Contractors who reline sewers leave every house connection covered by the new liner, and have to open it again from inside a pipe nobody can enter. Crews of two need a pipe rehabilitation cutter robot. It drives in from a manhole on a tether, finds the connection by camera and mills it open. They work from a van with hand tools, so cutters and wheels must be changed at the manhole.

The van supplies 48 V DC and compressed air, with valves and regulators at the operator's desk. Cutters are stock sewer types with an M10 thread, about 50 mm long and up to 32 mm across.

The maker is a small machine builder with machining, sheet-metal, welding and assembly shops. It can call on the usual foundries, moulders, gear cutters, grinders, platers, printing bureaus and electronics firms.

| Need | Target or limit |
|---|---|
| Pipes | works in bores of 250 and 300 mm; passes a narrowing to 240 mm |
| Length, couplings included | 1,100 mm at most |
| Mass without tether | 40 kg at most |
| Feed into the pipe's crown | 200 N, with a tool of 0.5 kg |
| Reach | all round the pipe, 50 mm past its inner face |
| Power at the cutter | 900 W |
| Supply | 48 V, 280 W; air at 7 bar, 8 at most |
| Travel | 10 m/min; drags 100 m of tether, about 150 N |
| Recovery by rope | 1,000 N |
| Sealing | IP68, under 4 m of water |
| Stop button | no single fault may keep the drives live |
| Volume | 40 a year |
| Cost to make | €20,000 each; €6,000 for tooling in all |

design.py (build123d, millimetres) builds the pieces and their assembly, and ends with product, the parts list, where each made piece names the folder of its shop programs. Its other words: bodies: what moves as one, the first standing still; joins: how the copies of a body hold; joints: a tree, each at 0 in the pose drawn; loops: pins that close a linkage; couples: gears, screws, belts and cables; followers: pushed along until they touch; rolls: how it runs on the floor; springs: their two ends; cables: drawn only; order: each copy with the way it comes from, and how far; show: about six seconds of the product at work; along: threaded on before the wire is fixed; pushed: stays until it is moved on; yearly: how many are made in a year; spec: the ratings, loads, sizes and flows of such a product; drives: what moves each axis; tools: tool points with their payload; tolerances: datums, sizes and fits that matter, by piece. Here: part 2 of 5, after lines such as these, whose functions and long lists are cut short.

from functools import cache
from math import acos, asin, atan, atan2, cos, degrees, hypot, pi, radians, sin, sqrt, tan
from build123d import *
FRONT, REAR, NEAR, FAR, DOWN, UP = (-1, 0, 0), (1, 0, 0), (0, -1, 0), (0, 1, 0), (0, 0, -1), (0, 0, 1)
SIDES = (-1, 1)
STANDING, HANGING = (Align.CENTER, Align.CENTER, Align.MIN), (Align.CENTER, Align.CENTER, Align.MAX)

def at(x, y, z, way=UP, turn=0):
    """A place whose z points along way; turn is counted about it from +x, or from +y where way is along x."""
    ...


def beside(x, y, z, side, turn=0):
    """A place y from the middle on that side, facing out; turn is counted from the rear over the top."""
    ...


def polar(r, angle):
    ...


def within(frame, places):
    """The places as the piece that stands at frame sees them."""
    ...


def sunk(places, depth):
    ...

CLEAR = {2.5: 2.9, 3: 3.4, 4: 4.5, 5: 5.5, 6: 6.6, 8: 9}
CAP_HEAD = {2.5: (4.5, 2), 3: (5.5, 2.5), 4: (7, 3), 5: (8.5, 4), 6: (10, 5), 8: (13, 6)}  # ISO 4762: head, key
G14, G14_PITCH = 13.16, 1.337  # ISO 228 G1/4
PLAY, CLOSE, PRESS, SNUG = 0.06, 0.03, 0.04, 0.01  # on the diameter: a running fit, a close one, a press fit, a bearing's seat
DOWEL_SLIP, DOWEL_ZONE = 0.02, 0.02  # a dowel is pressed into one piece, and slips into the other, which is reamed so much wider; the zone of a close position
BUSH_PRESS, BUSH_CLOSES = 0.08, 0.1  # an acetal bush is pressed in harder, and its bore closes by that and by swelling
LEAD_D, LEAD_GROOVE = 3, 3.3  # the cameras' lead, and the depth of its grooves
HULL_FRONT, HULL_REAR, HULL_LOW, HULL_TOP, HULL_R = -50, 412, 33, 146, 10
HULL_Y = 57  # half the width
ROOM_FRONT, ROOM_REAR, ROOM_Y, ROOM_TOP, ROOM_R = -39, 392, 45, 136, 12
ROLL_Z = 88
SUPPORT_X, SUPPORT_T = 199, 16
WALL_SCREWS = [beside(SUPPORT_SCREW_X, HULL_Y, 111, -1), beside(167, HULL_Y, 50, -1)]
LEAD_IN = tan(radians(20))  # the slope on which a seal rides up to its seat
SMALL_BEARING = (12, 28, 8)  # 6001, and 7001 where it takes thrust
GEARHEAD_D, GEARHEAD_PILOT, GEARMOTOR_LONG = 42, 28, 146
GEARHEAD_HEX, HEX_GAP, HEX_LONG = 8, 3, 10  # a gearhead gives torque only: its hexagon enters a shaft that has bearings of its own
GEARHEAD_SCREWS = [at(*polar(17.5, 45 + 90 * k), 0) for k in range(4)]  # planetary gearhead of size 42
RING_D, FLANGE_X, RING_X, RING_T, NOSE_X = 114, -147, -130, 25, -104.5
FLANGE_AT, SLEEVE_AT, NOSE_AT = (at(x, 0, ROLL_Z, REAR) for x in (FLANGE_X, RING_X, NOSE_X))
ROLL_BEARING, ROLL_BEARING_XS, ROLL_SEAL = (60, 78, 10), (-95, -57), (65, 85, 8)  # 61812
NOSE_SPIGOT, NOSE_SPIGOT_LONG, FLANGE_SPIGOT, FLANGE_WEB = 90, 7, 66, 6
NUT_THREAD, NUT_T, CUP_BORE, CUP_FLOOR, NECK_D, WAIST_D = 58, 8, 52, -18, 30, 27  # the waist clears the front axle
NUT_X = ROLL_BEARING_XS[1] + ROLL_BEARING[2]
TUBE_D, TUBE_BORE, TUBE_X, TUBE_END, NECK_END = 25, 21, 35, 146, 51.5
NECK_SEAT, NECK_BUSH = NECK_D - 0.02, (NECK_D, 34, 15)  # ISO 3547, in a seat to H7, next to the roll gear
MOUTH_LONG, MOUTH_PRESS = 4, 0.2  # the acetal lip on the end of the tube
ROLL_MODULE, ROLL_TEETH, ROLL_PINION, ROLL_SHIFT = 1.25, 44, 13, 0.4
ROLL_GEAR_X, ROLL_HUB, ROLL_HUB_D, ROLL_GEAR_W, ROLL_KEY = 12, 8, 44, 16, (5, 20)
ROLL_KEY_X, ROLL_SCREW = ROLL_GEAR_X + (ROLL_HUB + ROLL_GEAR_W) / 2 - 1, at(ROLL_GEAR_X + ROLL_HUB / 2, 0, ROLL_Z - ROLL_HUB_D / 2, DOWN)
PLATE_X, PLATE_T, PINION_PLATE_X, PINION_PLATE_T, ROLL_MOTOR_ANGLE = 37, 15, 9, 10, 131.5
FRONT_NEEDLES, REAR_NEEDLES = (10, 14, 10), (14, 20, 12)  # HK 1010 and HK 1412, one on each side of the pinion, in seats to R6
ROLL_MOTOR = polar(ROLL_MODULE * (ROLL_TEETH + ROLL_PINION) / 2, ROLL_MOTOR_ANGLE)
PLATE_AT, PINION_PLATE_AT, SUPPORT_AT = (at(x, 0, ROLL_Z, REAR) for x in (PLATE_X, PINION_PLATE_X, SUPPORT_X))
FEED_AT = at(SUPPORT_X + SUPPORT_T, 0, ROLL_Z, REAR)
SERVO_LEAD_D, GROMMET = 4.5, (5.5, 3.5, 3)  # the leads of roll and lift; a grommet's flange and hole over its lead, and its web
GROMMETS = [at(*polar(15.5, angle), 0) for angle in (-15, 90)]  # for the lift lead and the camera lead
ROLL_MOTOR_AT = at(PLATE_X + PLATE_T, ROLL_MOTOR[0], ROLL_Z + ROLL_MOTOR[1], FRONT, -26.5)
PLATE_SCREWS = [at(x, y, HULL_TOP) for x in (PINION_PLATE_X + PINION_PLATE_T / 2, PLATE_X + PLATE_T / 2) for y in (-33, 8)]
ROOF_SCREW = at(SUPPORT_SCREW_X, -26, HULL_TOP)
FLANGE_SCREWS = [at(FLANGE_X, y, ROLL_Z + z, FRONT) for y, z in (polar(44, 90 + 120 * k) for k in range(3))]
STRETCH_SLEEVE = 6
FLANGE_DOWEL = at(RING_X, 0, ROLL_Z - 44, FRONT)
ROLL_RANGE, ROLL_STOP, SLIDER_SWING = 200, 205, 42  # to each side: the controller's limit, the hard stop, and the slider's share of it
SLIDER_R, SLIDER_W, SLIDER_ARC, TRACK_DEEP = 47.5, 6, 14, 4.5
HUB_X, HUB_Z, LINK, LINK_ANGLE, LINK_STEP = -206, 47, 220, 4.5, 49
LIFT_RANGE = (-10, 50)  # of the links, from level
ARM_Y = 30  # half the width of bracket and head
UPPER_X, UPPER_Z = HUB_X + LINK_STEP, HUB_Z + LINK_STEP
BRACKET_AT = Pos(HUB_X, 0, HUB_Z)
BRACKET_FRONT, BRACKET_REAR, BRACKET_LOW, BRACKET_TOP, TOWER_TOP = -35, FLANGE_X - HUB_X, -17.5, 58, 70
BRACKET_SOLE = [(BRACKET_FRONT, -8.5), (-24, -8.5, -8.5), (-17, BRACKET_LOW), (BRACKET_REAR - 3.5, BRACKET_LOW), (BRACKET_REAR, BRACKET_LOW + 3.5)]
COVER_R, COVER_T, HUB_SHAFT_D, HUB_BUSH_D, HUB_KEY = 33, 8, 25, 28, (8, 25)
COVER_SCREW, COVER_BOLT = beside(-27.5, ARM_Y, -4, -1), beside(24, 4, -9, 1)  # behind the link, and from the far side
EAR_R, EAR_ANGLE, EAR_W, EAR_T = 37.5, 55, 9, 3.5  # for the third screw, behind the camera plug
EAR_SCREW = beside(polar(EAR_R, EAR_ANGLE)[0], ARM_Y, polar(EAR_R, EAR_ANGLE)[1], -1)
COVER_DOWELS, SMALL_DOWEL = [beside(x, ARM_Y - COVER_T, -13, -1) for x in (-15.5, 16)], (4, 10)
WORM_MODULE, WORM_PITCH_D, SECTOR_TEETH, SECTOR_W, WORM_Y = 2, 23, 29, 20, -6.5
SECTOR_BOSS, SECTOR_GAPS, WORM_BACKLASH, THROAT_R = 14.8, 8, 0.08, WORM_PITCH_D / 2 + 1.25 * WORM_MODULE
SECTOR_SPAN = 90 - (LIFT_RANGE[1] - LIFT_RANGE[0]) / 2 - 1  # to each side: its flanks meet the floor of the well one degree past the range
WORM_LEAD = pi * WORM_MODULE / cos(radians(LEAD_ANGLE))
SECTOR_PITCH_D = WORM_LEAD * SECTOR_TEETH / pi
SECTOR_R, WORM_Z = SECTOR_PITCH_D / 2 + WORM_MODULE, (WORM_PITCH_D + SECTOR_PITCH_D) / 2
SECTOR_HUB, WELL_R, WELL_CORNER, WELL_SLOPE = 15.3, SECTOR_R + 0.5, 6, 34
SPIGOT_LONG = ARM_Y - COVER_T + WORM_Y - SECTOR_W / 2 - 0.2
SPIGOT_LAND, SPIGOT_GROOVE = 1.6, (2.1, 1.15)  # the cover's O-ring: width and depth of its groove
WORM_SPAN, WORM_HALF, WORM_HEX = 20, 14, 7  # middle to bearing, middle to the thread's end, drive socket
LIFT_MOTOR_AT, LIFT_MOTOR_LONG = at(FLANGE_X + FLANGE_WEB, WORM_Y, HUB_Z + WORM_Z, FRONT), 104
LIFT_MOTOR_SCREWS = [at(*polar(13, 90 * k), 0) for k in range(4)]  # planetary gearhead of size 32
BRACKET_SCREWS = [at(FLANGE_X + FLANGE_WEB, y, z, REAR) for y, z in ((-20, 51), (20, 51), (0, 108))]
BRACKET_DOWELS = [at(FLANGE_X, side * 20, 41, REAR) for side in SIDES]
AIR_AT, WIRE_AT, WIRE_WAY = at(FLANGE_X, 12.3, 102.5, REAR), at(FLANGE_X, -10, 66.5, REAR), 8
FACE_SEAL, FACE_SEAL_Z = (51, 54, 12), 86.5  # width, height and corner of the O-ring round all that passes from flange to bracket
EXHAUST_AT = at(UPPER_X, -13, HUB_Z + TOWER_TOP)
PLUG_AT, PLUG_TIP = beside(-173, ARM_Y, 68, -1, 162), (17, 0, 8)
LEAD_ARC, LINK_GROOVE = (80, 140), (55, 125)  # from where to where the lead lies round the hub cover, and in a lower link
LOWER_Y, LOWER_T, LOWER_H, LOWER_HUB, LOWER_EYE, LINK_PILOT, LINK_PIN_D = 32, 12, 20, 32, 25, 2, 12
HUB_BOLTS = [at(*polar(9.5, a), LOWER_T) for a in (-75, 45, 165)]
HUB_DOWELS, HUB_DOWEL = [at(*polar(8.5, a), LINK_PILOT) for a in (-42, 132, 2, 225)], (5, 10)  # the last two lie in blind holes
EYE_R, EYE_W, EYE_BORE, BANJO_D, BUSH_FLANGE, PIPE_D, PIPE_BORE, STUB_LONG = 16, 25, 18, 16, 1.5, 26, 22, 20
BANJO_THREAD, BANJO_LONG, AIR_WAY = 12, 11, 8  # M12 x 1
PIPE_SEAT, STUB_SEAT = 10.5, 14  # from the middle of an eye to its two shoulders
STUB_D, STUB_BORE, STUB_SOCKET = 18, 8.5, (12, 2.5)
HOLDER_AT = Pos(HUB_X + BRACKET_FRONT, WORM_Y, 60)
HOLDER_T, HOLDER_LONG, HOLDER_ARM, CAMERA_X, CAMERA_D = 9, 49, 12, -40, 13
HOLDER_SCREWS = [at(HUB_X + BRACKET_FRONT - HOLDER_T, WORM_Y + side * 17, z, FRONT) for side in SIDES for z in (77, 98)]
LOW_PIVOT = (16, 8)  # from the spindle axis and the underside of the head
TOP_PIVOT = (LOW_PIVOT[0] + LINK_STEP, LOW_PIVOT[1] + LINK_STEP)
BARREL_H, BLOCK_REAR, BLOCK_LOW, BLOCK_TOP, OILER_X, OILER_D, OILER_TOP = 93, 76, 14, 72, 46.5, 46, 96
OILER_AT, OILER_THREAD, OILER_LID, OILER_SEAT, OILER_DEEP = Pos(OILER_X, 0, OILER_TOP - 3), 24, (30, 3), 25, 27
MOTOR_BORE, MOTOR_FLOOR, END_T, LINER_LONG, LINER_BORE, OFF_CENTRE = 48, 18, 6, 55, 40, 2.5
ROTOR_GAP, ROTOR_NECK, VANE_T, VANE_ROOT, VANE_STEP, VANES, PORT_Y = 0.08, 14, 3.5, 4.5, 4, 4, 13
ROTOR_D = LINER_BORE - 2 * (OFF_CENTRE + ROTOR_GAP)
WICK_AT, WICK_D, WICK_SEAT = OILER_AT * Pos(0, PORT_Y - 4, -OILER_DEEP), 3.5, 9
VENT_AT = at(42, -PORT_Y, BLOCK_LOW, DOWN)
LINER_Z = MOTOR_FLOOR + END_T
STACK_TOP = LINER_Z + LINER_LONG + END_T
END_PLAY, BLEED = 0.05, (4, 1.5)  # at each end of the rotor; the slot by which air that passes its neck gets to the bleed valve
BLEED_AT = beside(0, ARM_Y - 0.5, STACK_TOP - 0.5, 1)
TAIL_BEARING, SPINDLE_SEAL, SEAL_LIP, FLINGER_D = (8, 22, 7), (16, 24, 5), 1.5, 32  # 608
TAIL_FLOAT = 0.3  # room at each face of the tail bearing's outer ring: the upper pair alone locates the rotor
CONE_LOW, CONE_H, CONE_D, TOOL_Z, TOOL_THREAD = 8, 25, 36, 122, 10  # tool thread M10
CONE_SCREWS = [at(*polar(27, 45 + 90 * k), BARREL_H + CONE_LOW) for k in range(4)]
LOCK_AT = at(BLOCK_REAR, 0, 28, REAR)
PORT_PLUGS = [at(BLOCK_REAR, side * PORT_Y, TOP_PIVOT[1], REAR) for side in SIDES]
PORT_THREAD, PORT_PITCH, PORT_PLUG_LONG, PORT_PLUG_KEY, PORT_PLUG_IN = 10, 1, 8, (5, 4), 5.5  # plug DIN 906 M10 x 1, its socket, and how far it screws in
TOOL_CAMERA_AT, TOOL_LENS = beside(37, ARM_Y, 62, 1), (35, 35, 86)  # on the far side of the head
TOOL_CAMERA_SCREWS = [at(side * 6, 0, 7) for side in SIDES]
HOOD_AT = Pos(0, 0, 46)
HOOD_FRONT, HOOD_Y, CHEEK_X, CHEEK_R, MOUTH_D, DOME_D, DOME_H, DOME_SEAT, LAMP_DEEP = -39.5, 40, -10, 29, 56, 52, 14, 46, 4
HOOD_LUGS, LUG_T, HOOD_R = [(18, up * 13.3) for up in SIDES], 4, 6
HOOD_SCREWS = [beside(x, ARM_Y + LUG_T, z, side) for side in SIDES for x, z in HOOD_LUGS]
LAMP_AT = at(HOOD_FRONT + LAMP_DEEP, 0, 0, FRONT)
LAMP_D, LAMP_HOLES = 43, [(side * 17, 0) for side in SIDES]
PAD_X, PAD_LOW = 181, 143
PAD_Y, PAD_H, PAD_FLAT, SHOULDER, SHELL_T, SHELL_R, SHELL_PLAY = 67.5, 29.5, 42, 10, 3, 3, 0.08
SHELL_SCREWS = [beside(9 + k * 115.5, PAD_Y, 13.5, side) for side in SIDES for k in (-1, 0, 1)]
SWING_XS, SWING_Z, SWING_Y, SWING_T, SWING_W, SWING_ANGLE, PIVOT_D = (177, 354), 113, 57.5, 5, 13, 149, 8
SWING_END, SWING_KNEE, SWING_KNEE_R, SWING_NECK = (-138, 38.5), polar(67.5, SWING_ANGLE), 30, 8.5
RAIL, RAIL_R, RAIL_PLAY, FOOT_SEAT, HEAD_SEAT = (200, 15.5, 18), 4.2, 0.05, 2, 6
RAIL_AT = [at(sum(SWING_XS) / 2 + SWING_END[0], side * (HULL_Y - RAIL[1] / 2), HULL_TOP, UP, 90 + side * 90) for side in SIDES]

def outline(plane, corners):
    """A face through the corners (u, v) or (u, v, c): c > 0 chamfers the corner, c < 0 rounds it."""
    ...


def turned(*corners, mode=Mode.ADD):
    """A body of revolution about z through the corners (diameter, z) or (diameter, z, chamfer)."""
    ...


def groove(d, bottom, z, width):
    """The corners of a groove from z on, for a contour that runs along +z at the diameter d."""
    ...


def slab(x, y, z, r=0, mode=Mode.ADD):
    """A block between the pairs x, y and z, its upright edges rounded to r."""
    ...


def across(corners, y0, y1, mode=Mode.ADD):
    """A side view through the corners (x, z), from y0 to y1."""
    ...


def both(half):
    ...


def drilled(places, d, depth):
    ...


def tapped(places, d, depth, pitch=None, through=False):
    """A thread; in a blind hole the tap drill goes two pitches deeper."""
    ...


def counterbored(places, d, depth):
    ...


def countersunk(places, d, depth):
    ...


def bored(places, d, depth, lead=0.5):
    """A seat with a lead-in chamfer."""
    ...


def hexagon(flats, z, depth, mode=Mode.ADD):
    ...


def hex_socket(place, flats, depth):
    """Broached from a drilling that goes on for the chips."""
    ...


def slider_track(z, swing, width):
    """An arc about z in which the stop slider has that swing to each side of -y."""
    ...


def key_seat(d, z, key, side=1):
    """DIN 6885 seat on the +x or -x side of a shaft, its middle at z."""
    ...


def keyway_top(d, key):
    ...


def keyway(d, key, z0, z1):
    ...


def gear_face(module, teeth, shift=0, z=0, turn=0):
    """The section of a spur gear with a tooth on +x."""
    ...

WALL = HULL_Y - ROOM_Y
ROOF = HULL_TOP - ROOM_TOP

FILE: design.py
# ---------------------------------------------------------------- roll
def make_rotary_sleeve():
    """The bright ring, the cup that holds the lift motor, and the neck for gear, bush and hollow shaft; hard-chromed on the ring and where the lip seal runs."""
    seat, nut, floor, gear, socket, end = (x - RING_X for x in (ROLL_BEARING_XS[0], NUT_X - 0.5, CUP_FLOOR, ROLL_GEAR_X, TUBE_X, NECK_END))
    with BuildPart() as sleeve:
        turned((FLANGE_SPIGOT, 1.5), (FLANGE_SPIGOT + 5.4, 1.5), (FLANGE_SPIGOT + 5.4, 0), (RING_D, 0, 0.5), (RING_D, RING_T, 0.5), (ROLL_SEAL[0], RING_T), (ROLL_SEAL[0], seat, 0.8),
               (ROLL_BEARING[0] + SNUG, seat), (ROLL_BEARING[0] + SNUG, nut, 0.5), (NUT_THREAD - 2.2, nut), (NUT_THREAD - 2.2, nut + 3), (NUT_THREAD, nut + 3), (NUT_THREAD, nut + 12), (NUT_THREAD - 2, nut + 13), (NUT_THREAD - 2, floor + 5, 4),
               (WAIST_D, floor + 5, -2.5), (WAIST_D, gear - 4, -2.5), (NECK_D + 3, gear - 4), (NECK_D + 3, gear), (NECK_SEAT, gear), (NECK_SEAT, end, 0.5),
               (TUBE_D + 0.1, end, 0.5), (TUBE_D + 0.1, socket), (TUBE_BORE, socket),
               (TUBE_BORE, floor + 0.7), (TUBE_BORE + 4, floor), (CUP_BORE, floor), (CUP_BORE, 14, 1), (FLANGE_SPIGOT, 14))
        extrude(slider_track(RING_T, ROLL_STOP - SLIDER_SWING, SLIDER_W), -TRACK_DEEP, mode=Mode.SUBTRACT)
        for side in SIDES:
            key_seat(NECK_D, ROLL_KEY_X - RING_X, ROLL_KEY, side)
        tapped(within(SLEEVE_AT, sunk(FLANGE_SCREWS, RING_X - FLANGE_X)), 8, 14.5)
        drilled(within(SLEEVE_AT, [FLANGE_DOWEL]), 5, 6)
    return sleeve.part


SLIDER_H = 2 * TRACK_DEEP + 0.2


def make_stop_slider():
    """Lies in grease, half in the ring's track and half in the nose's. The ring takes it along until it meets the end of the nose's track."""
    with BuildPart() as slider:
        extrude(slider_track(0, 0, SLIDER_W - 0.2), SLIDER_H)
    return slider.part


def make_ring_nut():
    """Takes the play out of the roll bearings; thread locker keeps it set."""
    with BuildPart() as nut:
        turned((NUT_THREAD, 1), (61, 1), (61, 0), (65, 0), (65, 1), (74, 1, 0.5), (74, NUT_T, 0.5), (NUT_THREAD, NUT_T))
        drilled([at(*polar(33, 90 * k), NUT_T) for k in range(4)], 4, 4)  # for a pin spanner
    return nut.part


def make_roll_gear():
    length = ROLL_HUB + ROLL_GEAR_W
    with BuildPart() as gear:
        extrude(gear_face(ROLL_MODULE, ROLL_TEETH, -ROLL_SHIFT, ROLL_HUB), ROLL_GEAR_W, dir=UP)
        Cylinder(ROLL_HUB_D / 2, length, align=STANDING)
        bored([at(0, 0, 0, DOWN)], NECK_D, length)
        slab(both(keyway_top(NECK_D, ROLL_KEY)), both(ROLL_KEY[0] / 2), (0, length), mode=Mode.SUBTRACT)
        tapped(within(at(ROLL_GEAR_X, 0, ROLL_Z, REAR), [ROLL_SCREW]), 4, 8, through=True)
    return gear.part


PINION_TEETH_Z = PLATE_X + PLATE_T - ROLL_GEAR_X - ROLL_HUB - ROLL_GEAR_W - 0.5


def make_roll_pinion():
    """z counts forward from the gearhead's flange. The needles run on its hardened journals."""
    rear, front, end = REAR_NEEDLES[0] - SNUG, FRONT_NEEDLES[0] - SNUG, PLATE_X + PLATE_T - PINION_PLATE_X
    with BuildPart() as pinion:
        turned((0, HEX_GAP), (rear, HEX_GAP, 0.5), (rear, PINION_TEETH_Z + 1), (front, PINION_TEETH_Z + 1), (front, end, 0.5), (0, end))
        extrude(gear_face(ROLL_MODULE, ROLL_PINION, ROLL_SHIFT, PINION_TEETH_Z), ROLL_GEAR_W + 1, dir=UP)
        hex_socket(at(0, 0, HEX_GAP, DOWN), GEARHEAD_HEX, HEX_LONG)
    return pinion.part


def make_hollow_shaft():
    with BuildPart() as shaft:
        turned((TUBE_BORE, 0), (TUBE_D, 0), (TUBE_D, TUBE_END - TUBE_X), (TUBE_BORE, TUBE_END - TUBE_X))
    return shaft.part


def make_shaft_mouth():
    """The leads turn round its rounded lip."""
    with BuildPart() as mouth:
        turned((TUBE_D - MOUTH_PRESS, -8, 0.4), (TUBE_D + 3, -8), (TUBE_D + 3, MOUTH_LONG), (TUBE_BORE, MOUTH_LONG, -3), (TUBE_BORE, 0), (TUBE_D - MOUTH_PRESS, 0))
    return mouth.part


def corner_plate(far, *lower):
    """Seats on the roof and the near wall, which take the tooth force; its corner is cut off to pass the hatch."""
    top = ROOM_TOP - ROLL_Z
    return outline(Plane.XY, [(-ROOM_Y, top, 7.2), *lower, (far, top, 1)])


def make_roll_motor_plate():
    """Holds the pinion's bearing and the bush of the sleeve's neck, so that the tooth force closes in it."""
    face = within(PLATE_AT, sunk([ROLL_MOTOR_AT], -PLATE_T))[0]
    with BuildPart() as plate:
        extrude(corner_plate(22, (-ROOM_Y, 3, -5), (-22, 0, -7), (-22, -22, -14), (22, -22, -21)), PLATE_T, dir=UP)
        bored([at(0, 0, PLATE_T)], NECK_BUSH[1], PLATE_T)
        bored([at(*ROLL_MOTOR, PLATE_T)], GEARHEAD_PILOT, 2.5)
        drilled([face], REAR_NEEDLES[1] - CLOSE, PLATE_T)
        countersunk([face * screw for screw in GEARHEAD_SCREWS], 4, PLATE_T)
        tapped(within(PLATE_AT, sunk(PLATE_SCREWS[2:], ROOF)), 5, 11)
    return plate.part


def make_pinion_plate():
    with BuildPart() as plate:
        extrude(corner_plate(15, (-ROOM_Y, 10, -5), (15, 10)), PINION_PLATE_T, dir=UP)
        drilled([at(0, 0, PINION_PLATE_T)], ROLL_HUB_D + 2, PINION_PLATE_T)
        bored([at(*ROLL_MOTOR, PINION_PLATE_T)], FRONT_NEEDLES[1] - CLOSE, PINION_PLATE_T)
        tapped(within(PINION_PLATE_AT, sunk(PLATE_SCREWS[:2], ROOF)), 5, 11)
    return plate.part


def make_shaft_support():
    """Holds the air swivel on the roll axis, and the fixed ends of the two leads that wind round the hose."""
    top, (flange, hole, web) = ROOM_TOP - ROLL_Z, GROMMET
    with BuildPart() as support:
        extrude(outline(Plane.XY, [(-ROOM_Y, top, -ROOM_R - 1), (-ROOM_Y, 12, -4), (-16, 6, -7), (-16, -13, -8), (24, -13, -8), (24, top, 1)]), SUPPORT_T, dir=UP)
        tapped(within(SUPPORT_AT, [FEED_AT]), G14, SUPPORT_T, G14_PITCH, through=True)
        for place, lead in zip(GROMMETS, (SERVO_LEAD_D, LEAD_D)):
            drilled(sunk([place], -SUPPORT_T), lead + flange + 1, SUPPORT_T - web)
            drilled(sunk([place], -web), lead + hole, web)
        drilled([at(*ROLL_MOTOR, SUPPORT_T)], 14, SUPPORT_T)  # for the roll motor's lead
        tapped(within(SUPPORT_AT, sunk(WALL_SCREWS[:1], WALL)), 4, 9.5)
        tapped(within(SUPPORT_AT, sunk([ROOF_SCREW], ROOF)), 4, 11.2)
    return support.part


def make_arm_flange():
    length = RING_X - FLANGE_X
    motor = within(FLANGE_AT, sunk([LIFT_MOTOR_AT], -FLANGE_WEB))[0]
    with BuildPart() as flange:
        turned((0, 0), (RING_D, 0, 0.5), (RING_D, length, 0.3), (FLANGE_SPIGOT - PLAY, length), (FLANGE_SPIGOT - PLAY, length + 4, 0.5), (56, length + 4), (56, FLANGE_WEB), (0, FLANGE_WEB))
        drilled(within(FLANGE_AT, [beside(UPPER_X, RING_D / 2 + 1, UPPER_Z, side) for side in SIDES]), 2 * EYE_R + 3, RING_D / 2 + 1 - ARM_Y)  # room for the eyes
        drilled(within(FLANGE_AT, FLANGE_SCREWS), CLEAR[8], length)
        drilled(within(FLANGE_AT, BRACKET_SCREWS), CLEAR[6], FLANGE_WEB)
        drilled(within(FLANGE_AT, sunk(BRACKET_SCREWS[:2], FLANGE_WEB - length)), CAP_HEAD[6][0] + 0.5, length - FLANGE_WEB)
        drilled(within(FLANGE_AT, sunk([FLANGE_DOWEL], -6)), 5, 6)
        drilled(within(FLANGE_AT, sunk(BRACKET_DOWELS, -6)), 5, 6)
        drilled([motor], 16, FLANGE_WEB)
        countersunk([motor * screw for screw in LIFT_MOTOR_SCREWS], 3, FLANGE_WEB)
        drilled(within(FLANGE_AT, sunk([AIR_AT], -FLANGE_WEB)), 16, FLANGE_WEB)
        drilled(within(FLANGE_AT, sunk([WIRE_AT], -FLANGE_WEB)), WIRE_WAY, FLANGE_WEB)
        width, height, corner = FACE_SEAL
        with BuildSketch(), Locations((0, FACE_SEAL_Z - ROLL_Z)):
            RectangleRounded(width + 2.7, height + 2.7, corner + 1.35)
            RectangleRounded(width - 2.7, height - 2.7, corner - 1.35, mode=Mode.SUBTRACT)
        extrude(amount=1.5, mode=Mode.SUBTRACT)
    return flange.part


def make_stretch_sleeve():
    with BuildPart() as sleeve:
        turned((8.4, 0), (13, 0, 0.3), (13, STRETCH_SLEEVE, 0.3), (8.4, STRETCH_SLEEVE))
    return sleeve.part


# ---------------------------------------------------------------- lift
def air_pivots(x, z, *reaches):
    """Threads for two hollow pins, and the air ways that go on behind them to so far from the middle, near and far."""
    for side, reach in zip(SIDES, reaches):
        place = [beside(x, ARM_Y, z, side)]
        tapped(place, BANJO_THREAD, BANJO_LONG + 1.5, 1)
        drilled(place, AIR_WAY + 1, ARM_Y - reach)


def cover_plan(plane, inset=0):
    """The round of the hub cover, with its ear."""
    with BuildSketch(plane) as sketch:
        Circle(COVER_R - inset)
        SlotCenterPoint((0, 0), polar(EAR_R, EAR_ANGLE), EAR_W - 2 * inset)
        with BuildSketch(mode=Mode.SUBTRACT):
            Rectangle(4 * COVER_R, 2 * COVER_R, align=(Align.CENTER, Align.MAX))
            Circle(COVER_R - inset, mode=Mode.SUBTRACT)
        fillet([v for v in sketch.vertices() if v.Y > 1 and abs(hypot(v.X, v.Y) - COVER_R + inset) < 0.01], 3.2 + inset)
    return sketch.sketch


def well_mouth(plane, inset=0):
    """The seat of the cover's spigot: the arch of the well, and two slopes down to the bed of the sector's boss."""
    bed = SECTOR_BOSS + 0.5 - inset
    low, (run, rise) = -bed / cos(radians(WELL_SLOPE)), polar(3 * WELL_R, WELL_SLOPE)
    with BuildSketch(plane) as sketch:
        Circle(WELL_R - inset)
        Polygon((0, low), (run, low + rise), (-run, low + rise), align=None, mode=Mode.INTERSECT)
        fillet([v for v in sketch.vertices() if abs(abs(v.X) * tan(radians(WELL_SLOPE)) + low - v.Y) < 0.01 and abs(v.X) > 1], WELL_CORNER - inset)
        fillet(sketch.vertices().sort_by(Axis.Y)[0], bed)
    return sketch.sketch


def make_arm_bracket():
    """Housing of the worm gear; its origin is the middle of the hub shaft."""
    hub = beside(0, ARM_Y, 0, -1)
    seat = Plane.XZ.offset(ARM_Y - COVER_T)
    with BuildPart() as bracket:
        across([*BRACKET_SOLE, (BRACKET_REAR, TOWER_TOP), (LINK_STEP - 11, TOWER_TOP, -3), (LINK_STEP - 23, BRACKET_TOP, -8), (BRACKET_FRONT, BRACKET_TOP)], *both(ARM_Y))
        drilled([hub], 2 * COVER_R, COVER_T)
        extrude(cover_plan(Plane.XZ.offset(ARM_Y)), -EAR_T, mode=Mode.SUBTRACT)
        with BuildSketch(Plane.XZ.offset(ARM_Y)):  # the lead lies flush here, so that the link passes over it
            with BuildLine():
                arc = CenterArc((0, 0), COVER_R, LEAD_ARC[0], LEAD_ARC[1] - LEAD_ARC[0])
                PolarLine(arc @ 1, COVER_R, LEAD_ARC[1] + 90)
                offset(amount=LEAD_D + 0.5)
            make_face()
        extrude(amount=-LEAD_GROOVE, mode=Mode.SUBTRACT)
        with BuildSketch(seat) as well:  # the sector swings in here
            Circle(WELL_R)
            Rectangle(3 * WELL_R, 2 * WELL_R, align=(Align.CENTER, Align.MAX), mode=Mode.SUBTRACT)
            fillet(well.vertices().group_by(Axis.Y)[0], WELL_CORNER)
            Circle(SECTOR_BOSS + 0.5)
            fillet([v for v in well.vertices() if abs(abs(v.X) - SECTOR_BOSS - 0.5) < 0.01], 5)
        extrude(amount=-(ARM_Y - COVER_T + WORM_Y + SECTOR_HUB + 0.2), mode=Mode.SUBTRACT)
        extrude(well_mouth(seat), -SPIGOT_LONG - 0.2, mode=Mode.SUBTRACT)
        extrude(well_mouth(seat, -0.5), -0.5 / tan(radians(30)), taper=30, mode=Mode.SUBTRACT)  # lead-in for the cover's O-ring
        drilled([hub], HUB_SHAFT_D + 2, 2 * ARM_Y)
        bored([beside(0, ARM_Y, 0, 1)], HUB_BUSH_D, COVER_T + 0.5)
        tapped(sunk([COVER_SCREW], COVER_T), 3, 9)
        tapped(sunk([EAR_SCREW], EAR_T), 3, 5.3)
        drilled([COVER_BOLT], CLEAR[4], ARM_Y + COVER_BOLT.position.Y)
        drilled(sunk([COVER_BOLT], -ARM_Y), CAP_HEAD[4][0] + 0.5, ARM_Y)
        drilled(COVER_DOWELS, SMALL_DOWEL[0], SMALL_DOWEL[1] / 2 + 0.5)
        worm = [at(BRACKET_FRONT, WORM_Y, WORM_Z, FRONT)]
        bored(worm, SMALL_BEARING[1] - SNUG, WORM_SPAN + SMALL_BEARING[2] - BRACKET_FRONT)
        drilled(worm, 22, WORM_SPAN + SMALL_BEARING[2] + 1 - BRACKET_FRONT)
        drilled(worm, 13, BRACKET_REAR - BRACKET_FRONT)
        tapped(within(BRACKET_AT, sunk(HOLDER_SCREWS, HOLDER_T)), 4, 8.5)
        air_pivots(LINK_STEP, LINK_STEP, 13.5, 7)
        tapped(within(BRACKET_AT, [AIR_AT]), G14, 8.5, G14_PITCH, through=True)
        drilled(within(BRACKET_AT, [AIR_AT]), round(G14 - G14_PITCH, 1), 16)
        tapped(within(BRACKET_AT, [EXHAUST_AT]), G14, 8.5, G14_PITCH)
        drilled(within(BRACKET_AT, [EXHAUST_AT]), AIR_WAY, TOWER_TOP - LINK_STEP + 0.5)
        tapped(within(BRACKET_AT, sunk(BRACKET_SCREWS, FLANGE_WEB)), 6, 11.5)
        drilled(within(BRACKET_AT, BRACKET_DOWELS), 5 + DOWEL_SLIP, 6)
        wire, plug = (place.position for place in within(BRACKET_AT, [WIRE_AT, PLUG_AT]))
        with BuildSketch(Plane.YZ.offset(BRACKET_REAR)), Locations((wire.Y - WIRE_WAY / 2, wire.Z)):  # cable way
            SlotCenterToCenter(WIRE_WAY, WIRE_WAY)
        extrude(amount=plug.X - 2 - BRACKET_REAR, mode=Mode.SUBTRACT)
        tapped(within(BRACKET_AT, [PLUG_AT]), 8, 7.5, 1, through=True)
        drilled(within(BRACKET_AT, [PLUG_AT]), 7, 13)
    return bracket.part


def make_hub_cover():
    """Its spigot carries an O-ring; two dowels take the worm's force from the bush. Its underside follows the bracket's."""
    here, (width, depth) = beside(0, ARM_Y, 0, -1), SPIGOT_GROOVE
    with BuildPart() as cover:
        Cylinder(COVER_R - 0.1, COVER_T, align=HANGING)
        extrude(cover_plan(Plane.XY, 0.1), EAR_T, dir=DOWN)
        extrude(outline(Plane.XY, [*BRACKET_SOLE, (BRACKET_REAR, TOWER_TOP), (BRACKET_FRONT, TOWER_TOP)]), COVER_T, dir=DOWN, mode=Mode.INTERSECT)
        chamfer(cover.faces().sort_by(Axis.Z)[-1].edges(), 0.6)
        for inset, top, length in ((depth, 0, SPIGOT_LONG), (0.05, 0, SPIGOT_LONG - SPIGOT_LAND - width), (0.05, SPIGOT_LONG - SPIGOT_LAND, SPIGOT_LAND)):
            extrude(well_mouth(Plane.XY.offset(-COVER_T - top), inset), length, dir=DOWN)
        chamfer(cover.faces().sort_by(Axis.Z)[0].edges(), 0.4)
        bored([at(0, 0, 0)], HUB_BUSH_D, COVER_T + 0.2)
        bored([at(0, 0, -COVER_T - SPIGOT_LONG, DOWN)], HUB_SHAFT_D + 1, SPIGOT_LONG, 0.3)
        countersunk(within(here, [COVER_SCREW]), 3, COVER_T)
        countersunk(within(here, [EAR_SCREW]), 3, EAR_T)
        tapped(within(here, sunk([COVER_BOLT], ARM_Y - COVER_T + COVER_BOLT.position.Y)), 4, 5.2)
        drilled([place * Rot(180, 0, 0) for place in within(here, COVER_DOWELS)], SMALL_DOWEL[0] + DOWEL_SLIP, SMALL_DOWEL[1] / 2 + 0.5)
    return cover.part


def flanged_bush(bore, seat, length, flange, thick, lead=0):
    """Its flange is shut in by the next piece, so it cannot walk out. lead: the length of a cone at its inner end."""
    d = bore + BUSH_CLOSES
    mouth = [(d + 2 * lead * LEAD_IN, -length)] if lead else []
    with BuildPart() as bush:
        turned((d, lead - length), *mouth, (seat + BUSH_PRESS, -length, 0.3), (seat + BUSH_PRESS, 0), (flange, 0), (flange, thick), (d, thick, 0.4))
    return bush.part


def make_hub_bush():
    """Bronze, for a close fit: play here comes out eight times as large at the cutter. Its bore closes by the press. The shaft's O-ring enters by the cone at its inner end."""
    bore, seat, thick, lead = HUB_SHAFT_D + PRESS, HUB_BUSH_D + PRESS, LOWER_Y - ARM_Y - 0.1, 1.2
    with BuildPart() as bush:
        turned((bore, lead - COVER_T), (bore + 2 * lead * LEAD_IN, -COVER_T), (seat, -COVER_T, 0.3), (seat, 0), (LOWER_HUB, 0), (LOWER_HUB, thick), (bore, thick, 0.4))
    return bush.part


def make_link_bush():
    return flanged_bush(LINK_PIN_D, LINK_PIN_D + 2, LOWER_T - 2.5, 20, LOWER_Y - ARM_Y - 0.1)


def make_eye_bush():
    """The pin's first O-ring comes out of the eye's air groove, and enters by the cone."""
    return flanged_bush(BANJO_D, EYE_BORE, 7.5, 19.5, BUSH_FLANGE, lead=1)


SECTOR_TURN = 90 + sum(LIFT_RANGE) / 2 - LINK_ANGLE  # the sector's middle and its key point up at half lift
HUB_SHAFT_AT = beside(HUB_X, 0, HUB_Z, -1, SECTOR_TURN)
LOWER_AT = [beside(HUB_X, LOWER_Y, HUB_Z, side, 180 - LINK_ANGLE) for side in SIDES]
HUB_KEY_Z = -WORM_Y + (SECTOR_W / 2 - SECTOR_HUB) / 2
HUB_SEALS = [side * (ARM_Y - 5.5) - 1.3 for side in (1, -1)]

def make_hub_shaft():
    d, end = HUB_SHAFT_D - CLOSE, LOWER_Y + LINK_PILOT
    with BuildPart() as shaft:
        turned((0, -end), (d, -end, 0.5), *groove(d, 21.8, HUB_SEALS[1], 2.6), *groove(d, 21.8, HUB_SEALS[0], 2.6), (d, end, 0.5), (0, end))
        key_seat(HUB_SHAFT_D, HUB_KEY_Z, HUB_KEY)
        for link in within(HUB_SHAFT_AT, LOWER_AT):
            tapped([link * at(0, 0, LINK_PILOT)], 6, 13)
            tapped([link * bolt for bolt in sunk(HUB_BOLTS, LOWER_T - LINK_PILOT)], 3, 6.3)
            drilled([link * place for place in HUB_DOWELS], HUB_DOWEL[0], HUB_DOWEL[1] / 2 + 0.5)
    return shaft.part


def make_worm():
    """Single start, right hand, self-locking, with a hardened thread; the gearhead's hexagon enters its tail."""
    tip, root, depth = WORM_PITCH_D + 2 * WORM_MODULE, WORM_PITCH_D - 2.5 * WORM_MODULE, 1.25 * WORM_MODULE
    gap, slope, tail = WORM_LEAD / 4 + WORM_BACKLASH / 2, tan(radians(20)), BRACKET_REAR - 1
    start = -3 * WORM_LEAD
    with BuildPart() as turn:
        with BuildLine():
            path = Helix(WORM_LEAD, WORM_LEAD, root / 2, center=(0, 0, start))
        low, high = gap - depth * slope, gap + (WORM_MODULE + 0.5) * slope
        sweep(outline(Plane.XZ, [(root / 2, start - low), (tip / 2 + 0.5, start - high), (tip / 2 + 0.5, start + high), (root / 2, start + low)]), path, is_frenet=True)
    with BuildPart() as worm:
        end, relief, seat = WORM_SPAN + SMALL_BEARING[2], root - 1.5, SMALL_BEARING[0] + SNUG
        turned((0, -end), (seat, -end, 0.5), (seat, -WORM_SPAN), (relief, -WORM_SPAN), (relief, -WORM_HALF), (tip, -WORM_HALF), (tip, WORM_HALF), (relief, WORM_HALF),
               (relief, WORM_SPAN), (seat, WORM_SPAN), (seat, end), (11.5, end + 1), (11.5, tail, 0.5), (0, tail))
        for k in range(6):
            with Locations((0, 0, k * WORM_LEAD)):
                add(turn.part, mode=Mode.SUBTRACT)
        hex_socket(at(0, 0, tail), WORM_HEX, HEX_LONG)
    return worm.part


GAP_TURNS = [(k - (SECTOR_GAPS - 1) / 2) * 360 / SECTOR_TEETH for k in range(SECTOR_GAPS)]


def throat_flank(z, side):
    """Points (x, y) up one flank of the sector's gap on +x, as the worm's thread rolls it out at z from its axis."""
    pitch, deepest = SECTOR_PITCH_D / 2, sqrt(THROAT_R ** 2 - z ** 2)
    thread = [(WORM_Z - v, WORM_LEAD / 4 - (hypot(v, z) - WORM_PITCH_D / 2) * tan(radians(20)) + side * WORM_LEAD * atan2(z, v) / (2 * pi)) for v in (deepest - k / 20 for k in range(120))]
    floor = thread[0][0]
    points = []
    for r in (floor + (SECTOR_R + 0.8 - floor) * (k / 8) ** 1.5 for k in range(9)):
        reach = max(half + abs(pitch * acos(x / r) - sqrt(r ** 2 - x ** 2)) for x, half in thread if x <= r)
        points.append(polar(r, side * degrees(reach / pitch)))
    return points


def sector_blank():
    """Its middle points along +x; the end teeth are cut back to clear the next turn of the worm."""
    half = [polar(23.5, SECTOR_SPAN), polar(SECTOR_R, SECTOR_SPAN - 10)]
    with BuildPart() as blank:
        with BuildSketch(Plane.XY.offset(-SECTOR_W / 2)) as fan:
            with BuildLine():
                Polyline(*[(x, -y) for x, y in reversed(half)], (0, 0), *half)
                CenterArc((0, 0), SECTOR_R, 10 - SECTOR_SPAN, 2 * SECTOR_SPAN - 20)
            make_face()
            Circle(SECTOR_BOSS)
            fillet([v for v in fan.vertices() if 0 < v.X < SECTOR_BOSS * 0.6], 4.5)
        extrude(amount=SECTOR_W)
        with BuildSketch(Plane.XY.offset(-SECTOR_HUB)) as boss:
            Circle(SECTOR_BOSS)
            with Locations((10, 0)):
                Circle(9)
            fillet([v for v in boss.vertices() if abs(v.Y) > 1], 8)
        extrude(amount=SECTOR_HUB - SECTOR_W / 2)
        bored([at(0, 0, -SECTOR_HUB, DOWN)], HUB_SHAFT_D - SNUG, SECTOR_HUB + SECTOR_W / 2, 0.3)
    return blank.part


def sector_gap():
    with BuildPart() as gap:
        for z in (polar(THROAT_R, angle)[1] for angle in range(-48, 49, 8)):
            flanks = [throat_flank(z, side) for side in SIDES]
            with BuildSketch(Plane.XY.offset(z)):
                with BuildLine():
                    for points in flanks:
                        Spline(*points)
                    for end in (0, -1):
                        Line(flanks[0][end], flanks[1][end])
                make_face()
        loft()
    return gap.part


def make_worm_sector():
    """Each gap curves round the worm, so that the teeth bear on it along a line."""
    gap = sector_gap()
    with BuildPart() as sector:
        add(sector_blank())
        for turn in GAP_TURNS:
            with Locations(Rot(0, 0, turn)):
                add(gap, mode=Mode.SUBTRACT)
        keyway(HUB_SHAFT_D, HUB_KEY, -SECTOR_HUB, SECTOR_W / 2)
    return sector.part


PLUG_LONG = -BRACKET_FRONT - WORM_SPAN - SMALL_BEARING[2]


def make_worm_plug():
    """Its length sets the play of the worm's bearings."""
    d = SMALL_BEARING[1] - PLAY
    with BuildPart() as plug:
        turned((0, 0), (d, 0, 0.3), *groove(d, 25.7, 2.5, 2), (d, PLUG_LONG, 0.5), (22, PLUG_LONG), (22, PLUG_LONG - 1), (0, PLUG_LONG - 1))
    return plug.part


def make_lower_link():
    """One piece serves both sides."""
    with BuildPart() as link:
        with BuildSketch() as plan:
            Rectangle(LINK, LOWER_H, align=(Align.MIN, Align.CENTER))
            Circle(LOWER_HUB / 2)
            with Locations((LINK, 0)):
                Circle(LOWER_EYE / 2)
            fillet([v for v in plan.vertices() if abs(abs(v.Y) - LOWER_H / 2) < 0.01], 12)
        extrude(amount=LOWER_T)
        chamfer(link.faces().sort_by(Axis.Z)[-1].edges(), 0.8)
        bored([at(0, 0, 0, DOWN)], HUB_SHAFT_D, LINK_PILOT)
        counterbored([at(0, 0, LOWER_T)], 6, LOWER_T)
        counterbored(HUB_BOLTS, 3, LOWER_T)
        drilled([place * Rot(180, 0, 0) for place in HUB_DOWELS], HUB_DOWEL[0] + DOWEL_SLIP, HUB_DOWEL[1] / 2 + 0.5)
        drilled(sunk(HUB_DOWELS[:2], LINK_PILOT - LOWER_T), 2.5, LOWER_T)  # the step keeps the dowel in, and a punch passes it
        bored([at(LINK, 0, 0, DOWN)], LINK_PIN_D + 2, LOWER_T)
        drilled([at(LINK, 0, LOWER_T)], 18, 2.5)
        with BuildSketch(), Locations((sum(LINK_GROOVE) / 2, 0)):  # on the far link the lead is bedded in here with silicone
            SlotCenterToCenter(LINK_GROOVE[1] - LINK_GROOVE[0], LEAD_D + 1)
        extrude(amount=LEAD_GROOVE, mode=Mode.SUBTRACT)
    return link.part


def make_link_pin():
    head, d = LOWER_Y + LOWER_T - 2.4 - ARM_Y, LINK_PIN_D - PLAY
    with BuildPart() as pin:
        turned((0, -15), (8, -15, 0.8), (8, -6), (6.2, -6), (6.2, -3), (d, -3, 0.4), (d, head), (17, head), (17, head + 3, 0.5), (0, head + 3))
        hexagon(5, head + 3, -4, Mode.SUBTRACT)
        drilled([at(0, 0, head + 3)], 5, 6)
    return pin.part


def make_eye():
    """The air leaves along +x, where a spigot centres the pipe and a socket the stub. Both eyes of a link are bored in one holding after welding."""
    with BuildPart() as eye:
        with BuildSketch(Plane.YZ):
            Circle(EYE_R)
            Rectangle(EYE_R, EYE_W, align=(Align.MIN, Align.CENTER), mode=Mode.INTERSECT)
        revolve(axis=Axis.Z)
        slab((STUB_SEAT, 2 * EYE_R), both(EYE_R), both(EYE_R), mode=Mode.SUBTRACT)
        with BuildSketch(Plane.YZ.offset(PIPE_SEAT)):
            Circle(EYE_R)
            Circle((PIPE_BORE - 0.1) / 2, mode=Mode.SUBTRACT)
        extrude(amount=EYE_R, mode=Mode.SUBTRACT)
        Cylinder(EYE_BORE / 2, EYE_W, mode=Mode.SUBTRACT)
        Cylinder(EYE_BORE / 2 + 1.5, 9, mode=Mode.SUBTRACT)
        drilled([at(STUB_SEAT, 0, 0, REAR)], *STUB_SOCKET)
        drilled([at(STUB_SEAT, 0, 0, REAR)], STUB_BORE, STUB_SEAT)
    return eye.part


BANJO_HEAD = EYE_W + 2 * BUSH_FLANGE + 0.5
BANJO_SEALS = (3.5, BANJO_HEAD - 5.5)


def make_banjo_pin():
    """A hollow pivot. It draws up on its shoulder, and thread sealant locks it and keeps it airtight."""
    d, middle = BANJO_D - PLAY, BANJO_HEAD / 2
    with BuildPart() as pin:
        turned((0, -BANJO_LONG), (BANJO_THREAD, -BANJO_LONG, 0.7), (BANJO_THREAD, -2), (10.6, -2), (10.6, 0), (d, 0, 0.4), *groove(d, 13.6, BANJO_SEALS[0], 2), *groove(d, 14, middle - 4.5, 9),
               *groove(d, 13.6, BANJO_SEALS[1], 2), (d, BANJO_HEAD), (19.5, BANJO_HEAD), (19.5, BANJO_HEAD + 2, 0.5), (0, BANJO_HEAD + 2))
        drilled([at(0, 0, -BANJO_LONG, DOWN)], AIR_WAY - 0.5, BANJO_LONG + middle + 4)
        drilled([at(d / 2, 0, middle, REAR)], 6, d)
        hexagon(6, BANJO_HEAD + 2, -4, Mode.SUBTRACT)
        drilled([at(0, 0, BANJO_HEAD + 2)], 6, 6)
    return pin.part


def pipe(length):
    with BuildPart() as tube:
        turned((PIPE_BORE, 0), (PIPE_D, 0), (PIPE_D, length), (PIPE_BORE, length))
    return tube.part


EXHAUST_LONG = LINK - 2 * PIPE_SEAT
SUPPLY_LONG = LINK - PIPE_SEAT - STUB_SEAT - STUB_LONG


def make_exhaust_pipe():
    return pipe(EXHAUST_LONG)


def make_supply_pipe():
    return pipe(SUPPLY_LONG)


def make_pipe_stub():
    spigot, end = STUB_SOCKET[0] - PLAY, STUB_LONG + STUB_SOCKET[1] - 0.2
    with BuildPart() as stub:
        turned((STUB_BORE, -8), (PIPE_BORE - 0.2, -8, 0.5), (PIPE_BORE - 0.2, 0), (PIPE_D, 0), (PIPE_D, 3, 0.5), (STUB_D, 3), (STUB_D, STUB_LONG),
               (spigot, STUB_LONG), (spigot, end, 0.4), (STUB_BORE, end))
    return stub.part


KNOB_AT = beside(CAMERA_X - 2, 12, HOLDER_ARM / 2, -1)


def make_camera_holder():
    """Also keeps the worm's plug in, and so takes its thrust."""
    with BuildPart() as holder:
        slab((-HOLDER_T, 0), both(ARM_Y + WORM_Y), (4, HUB_Z + BRACKET_TOP - HOLDER_AT.position.Z))
        across([(-HOLDER_LONG, 0, -4), (0, 0), (0, HOLDER_ARM + 7), (-HOLDER_T, HOLDER_ARM + 7), (-HOLDER_T, HOLDER_ARM, -6.5), (-HOLDER_LONG, HOLDER_ARM, -4)], *both(12))
        counterbored(within(HOLDER_AT, HOLDER_SCREWS), 4, HOLDER_T)
        drilled([at(CAMERA_X, 0, HOLDER_ARM)], 8, HOLDER_ARM)
        tapped([KNOB_AT], 4, 10, through=True)
    return holder.part


# ---------------------------------------------------------------- cutter head
def make_motor_housing():
    """Air comes in by the far pin, and leaves by the near one and by a valve below. The rear tower holds oil for the vanes, at line pressure."""
    with BuildPart() as housing:
        with BuildSketch() as towers:
            Circle(ARM_Y)
            with Locations((OILER_X, 0)):
                Circle(OILER_D / 2)
            fillet([v for v in towers.vertices() if abs(v.Y) > 1], 6.5)
        extrude(amount=BARREL_H)
        with BuildSketch(Plane.XY.offset(BARREL_H)):
            with Locations((OILER_X, 0)):
                Circle(OILER_D / 2)
            Circle(ARM_Y + 0.2, mode=Mode.SUBTRACT)
        extrude(amount=OILER_TOP - BARREL_H)
        extrude(outline(Plane.XY, [(0, -ARM_Y), (BLOCK_REAR, -ARM_Y, -3), (BLOCK_REAR, ARM_Y, -3), (0, ARM_Y)]), BLOCK_TOP, dir=UP)
        slab((ARM_Y, BLOCK_REAR), both(ARM_Y), (0, BLOCK_LOW), mode=Mode.SUBTRACT)
        top = [at(0, 0, BARREL_H)]
        bored(top, MOTOR_BORE, BARREL_H - MOTOR_FLOOR)
        pocket = BARREL_H - MOTOR_FLOOR + TAIL_BEARING[2] + TAIL_FLOAT
        drilled(top, TAIL_BEARING[1], pocket)
        drilled(top, 17, pocket + 1)
        tapped(sunk(CONE_SCREWS, CONE_LOW), 3, 9)
        drilled(sunk([OILER_AT], -OILER_LID[1]), OILER_LID[0] + 0.4, OILER_LID[1])
        bored([OILER_AT], OILER_SEAT, 3)
        tapped([OILER_AT], OILER_THREAD, 16, 1.5, through=True)
        drilled([OILER_AT], OILER_THREAD - 1.5, OILER_DEEP)
        drilled([WICK_AT], WICK_D, WICK_SEAT)
        tapped([VENT_AT], G14, 9.5, G14_PITCH, through=True)
        drilled([VENT_AT], round(G14 - G14_PITCH, 1), TOP_PIVOT[1] - BLOCK_LOW)
        drilled(sunk([BLEED_AT], -1), 10, 1)
        tapped([BLEED_AT], 5, ARM_Y - MOTOR_BORE / 2, through=True)
        air_pivots(*TOP_PIVOT, PORT_Y, PORT_Y)
        drilled(PORT_PLUGS, AIR_WAY + 1, BLOCK_REAR - 14)
        tapped(PORT_PLUGS, PORT_THREAD, 7, PORT_PITCH, through=True)
        low = [beside(LOW_PIVOT[0], ARM_Y, LOW_PIVOT[1], side) for side in SIDES]
        tapped(low, 8, 17)
        drilled(low, LINK_PIN_D, 3)
        tapped([LOCK_AT], 6, BLOCK_REAR - MOTOR_BORE / 2 + 1, through=True)
        drilled([LOCK_AT], CLEAR[6], 36)
        tapped([HOOD_AT * screw for screw in sunk(HOOD_SCREWS, LUG_T)], 3, 6)
        tapped([TOOL_CAMERA_AT * screw for screw in sunk(TOOL_CAMERA_SCREWS, 7)], 3, 6)
    return housing.part


CONE_SEAL_Z = STACK_TOP - BARREL_H + 3


def make_spindle_cap():
    """Stands clear of barrel and end plate, so that its screws clamp outer rings, plates and liner as one stack. The seal goes in from below, under a lip."""
    low, d, gap = STACK_TOP - BARREL_H, MOTOR_BORE - CLOSE, 0.6
    seat, lip, bore = low + 2 * SMALL_BEARING[2], CONE_H - SEAL_LIP, SPINDLE_SEAL[0] + 1.5
    with BuildPart() as cap:
        turned((SMALL_BEARING[1], low + gap, 0.5), (d, low + gap, 0.5), *groove(d, 45.7, CONE_SEAL_Z, 2), (d, gap), (2 * ARM_Y, gap, 0.3), (2 * ARM_Y, CONE_LOW), (CONE_D, CONE_H),
               (bore, CONE_H), (bore, lip), (SPINDLE_SEAL[1], lip), (SPINDLE_SEAL[1], seat + 1.5), (SPINDLE_SEAL[1] + 3 * LEAD_IN, seat), (SMALL_BEARING[1], seat))
        with BuildSketch(Plane.XY.offset(CONE_LOW)), PolarLocations(30, len(CONE_SCREWS), 45):
            SlotOverall(13, 7)
        extrude(amount=CONE_H, mode=Mode.SUBTRACT)
        drilled([Pos(0, 0, -BARREL_H) * screw for screw in CONE_SCREWS], CLEAR[3], CONE_LOW)
    return cap.part


def make_oiler_lid():
    d, height = OILER_LID
    with BuildPart() as lid:
        turned((0, -13), (OILER_THREAD, -13, 1), (OILER_THREAD, -3), (OILER_THREAD - 2.2, -3), (OILER_THREAD - 2.2, 0), (d, 0), (d, height, 0.5), (0, height))
        drilled([at(0, side * 7, height) for side in SIDES], 3, height)  # for a pin spanner
    return lid.part


PORT_Z = TOP_PIVOT[1] - LINER_Z


def make_liner():
    """Rotor and bore meet on +x. Air enters on +y and leaves by the long slot on -y: the rotor turns anticlockwise, seen from above."""
    with BuildPart() as liner:
        turned((0, 0), (MOTOR_BORE - CLOSE, 0, 0.4), (MOTOR_BORE - CLOSE, LINER_LONG, 0.4), (0, LINER_LONG))
        drilled([at(-OFF_CENTRE, 0, LINER_LONG)], LINER_BORE, LINER_LONG)
        for side, start in ((1, -OFF_CENTRE), (-1, -MOTOR_BORE)):
            with BuildSketch(Plane.XZ.offset(-side * (PORT_Y - 4.5))), Locations((start + MOTOR_BORE, PORT_Z)):
                SlotOverall(2 * MOTOR_BORE, 9)
            extrude(amount=-side * MOTOR_BORE, mode=Mode.SUBTRACT)
        drilled([at(MOTOR_BORE / 2, 0, LOCK_AT.position.Z - LINER_Z, REAR)], 6.1, 4)
    return liner.part


def make_end_plate():
    """Air that passes the rotor's neck leaves by the slot across its back, short of the bearings. A shallow relief clears the tail bearing; the larger spindle bearings seat outside it."""
    d, (width, depth), relief = MOTOR_BORE - PLAY, BLEED, TAIL_BEARING[1] + 1
    with BuildPart() as plate:
        turned((ROTOR_NECK + 0.2, 0), (d, 0, 0.4), (d, END_T, 0.4), (relief, END_T), (relief, END_T - TAIL_FLOAT), (19, END_T - TAIL_FLOAT), (19, END_T - depth), (ROTOR_NECK + 0.2, END_T - depth))
        slab(both(width / 2), both(d), (END_T - depth, END_T), mode=Mode.SUBTRACT)
    return plate.part


TAIL_SEAT, VANE_SLOT = TAIL_BEARING[0] + SNUG / 2, VANE_T + 0.1
ROTOR_ENDS = (LINER_Z + END_PLAY, LINER_Z + LINER_LONG - END_PLAY)


def make_rotor():
    """Rotor and spindle in one, from tempered bar; z counts from the underside of the head. Its end faces and the bearings' shoulder are ground in one holding."""
    tail, (low, high) = MOTOR_FLOOR - TAIL_BEARING[2], ROTOR_ENDS
    with BuildPart() as rotor:
        turned((0, tail), (TAIL_SEAT, tail, 0.4), (TAIL_SEAT, MOTOR_FLOOR), (11.5, MOTOR_FLOOR), (11.5, MOTOR_FLOOR + 1), (ROTOR_NECK, MOTOR_FLOOR + 1), (ROTOR_NECK, low), (ROTOR_D, low), (ROTOR_D, high),
               (ROTOR_NECK, high), (ROTOR_NECK, STACK_TOP), (12, STACK_TOP), (12, TOOL_Z - 1, 0.4), (7.8, TOOL_Z - 1), (7.8, TOOL_Z + 2.5), (TOOL_THREAD, TOOL_Z + 2.5),
               (TOOL_THREAD, TOOL_Z + 14, 1), (0, TOOL_Z + 14))
        with BuildSketch(Plane.XY.offset(low)), PolarLocations(VANE_ROOT + VANE_STEP, VANES):
            Rectangle(ROTOR_D / 2, VANE_SLOT, align=(Align.MIN, Align.CENTER))
        extrude(amount=high - low, mode=Mode.SUBTRACT)
        with BuildSketch(*[Plane.YZ.rotated((0, 0, 360 * k / VANES)).offset(VANE_ROOT) for k in range(VANES)]), Locations((0, (low + high) / 2)):
            SlotOverall(LINER_LONG - 4, VANE_SLOT, rotation=90)  # between the necks the slots go deeper
        extrude(amount=VANE_STEP, mode=Mode.SUBTRACT)
        behind = [at(ROTOR_D / 2, -VANE_T / 2, LINER_Z + k * LINER_LONG / 4, REAR) for k in (1, 3)]  # flutes let the air under each vane, which starts the motor
        drilled([Rot(0, 0, 360 * k / VANES) * flute for k in range(VANES) for flute in behind], VANE_SLOT, ROTOR_D / 2 - VANE_ROOT)
    return rotor.part


VANE_H, VANE_LONG = 12.8, LINER_LONG - 0.2


def make_vane():
    """At its full stroke of 5, three fifths of its height stay in the slot."""
    step = VANE_STEP + 0.1
    end = [(0, VANE_H), (0, step), (5.6, step, -4.5), (5.6 + step, 0)]
    with BuildPart() as vane:
        extrude(outline(Plane.XY, [*end, *[(VANE_LONG - x, *rest) for x, *rest in reversed(end)]]), VANE_T, dir=UP)
    return vane.part


FLINGER_Z, FLINGER_BORE = STACK_TOP + 2 * SMALL_BEARING[2], SMALL_BEARING[0] - 0.03
FLINGER_FLATS = BARREL_H + CONE_H + 1.4 - FLINGER_Z


def make_flinger():
    """Clamps the inner rings and is the track of the lip seal; its disc throws the slurry off the cap. A spanner holds its flats while the cutter is changed."""
    length, disc, track = TOOL_Z - FLINGER_Z, FLINGER_FLATS - 1, SPINDLE_SEAL[0]
    with BuildPart() as flinger:
        turned((FLINGER_BORE, 0, 0.4), (track - 3 * LEAD_IN, 0), (track, 1.5), (track, disc), (FLINGER_D, disc), (FLINGER_D, FLINGER_FLATS), (19, FLINGER_FLATS), (19, length, 0.5), (FLINGER_BORE, length))
        for side in SIDES:
            slab(both(10), sorted((side * 8.5, side * 10)), (FLINGER_FLATS, length), mode=Mode.SUBTRACT)
    return flinger.part


HOOD_WIRE = at(HOOD_FRONT + 7.5, HOOD_Y, 8, FAR)  # potted


def make_hood():
    """Straddles the motor and carries the front camera; its origin lies on the spindle axis."""
    with BuildPart() as hood:
        with BuildSketch(Plane.XZ):
            with Locations((CHEEK_X - CHEEK_R, 0)):
                SlotOverall(4 * CHEEK_R, 2 * CHEEK_R)
        extrude(amount=HOOD_Y, both=True)
        fillet(hood.faces().filter_by(Axis.Y).edges(), HOOD_R)
        with BuildSketch():
            with BuildLine():
                ThreePointArc((HOOD_FRONT, MOUTH_D / 2), (HOOD_FRONT + 7, HOOD_Y), (HOOD_FRONT + 20, HOOD_Y + 12))
                Polyline((HOOD_FRONT + 20, HOOD_Y + 12), (ARM_Y, HOOD_Y + 12), (ARM_Y, 0), (HOOD_FRONT, 0), (HOOD_FRONT, MOUTH_D / 2))
            make_face()
        revolve(axis=Axis.X, mode=Mode.INTERSECT)
        with BuildSketch(Plane.XZ):
            for x, z in HOOD_LUGS:
                with Locations((x - 6, z * 0.8)):
                    SlotCenterPoint((0, 0), (6, z * 0.2), 9)
        extrude(amount=ARM_Y + LUG_T, both=True)
        with BuildSketch(), Locations((ARM_Y, 0)):
            SlotCenterToCenter(2 * ARM_Y, 2 * ARM_Y + 0.1)
        extrude(amount=CHEEK_R, both=True, mode=Mode.SUBTRACT)
        mouth = [at(HOOD_FRONT, 0, 0, FRONT)]
        drilled(mouth, DOME_SEAT, LAMP_DEEP)
        with BuildSketch(Plane.YZ.offset(HOOD_FRONT)):  # room behind the board
            RectangleRounded(24, 32, 6)
        extrude(amount=LAMP_DEEP + 3.5, mode=Mode.SUBTRACT)
        tapped([LAMP_AT * at(x, y, 0) for x, y in LAMP_HOLES], 2.5, 5.5)
        drilled([HOOD_WIRE], 3.2, HOOD_Y - 8)
        drilled(HOOD_SCREWS, CLEAR[3], LUG_T)
        drilled(sunk(HOOD_SCREWS, -HOOD_Y + ARM_Y), CAP_HEAD[3][0] + 1, HOOD_Y - ARM_Y)
    return hood.part


# ---------------------------------------------------------------- clamping pad
def pad_section(plane, inset, corner=SHELL_R + SHELL_T, low=PAD_LOW - HULL_TOP):
    """The section of the pad: skirts, sloping shoulders and a flat top, inset from its outside."""
    slope = radians(SHOULDER)
    y, z, flat = PAD_Y - inset, PAD_H - inset, PAD_FLAT - inset * tan(slope / 2)
    half = [(y, low), (y, z - (y - flat) * tan(slope), inset - corner), (flat, z, inset - SHELL_R - SHELL_T)]
    return outline(plane, [*half, *[(-u, *rest) for u, *rest in reversed(half)]])


SWING_HEADS = [beside(x + SWING_END[0], HULL_Y, SWING_Z + SWING_END[1], side) for side in SIDES for x in SWING_XS]
RAIL_SCREWS = [screw for screw in SHELL_SCREWS if PAD_X + screw.position.X < RAIL_AT[0].position.X + RAIL[0] / 2]
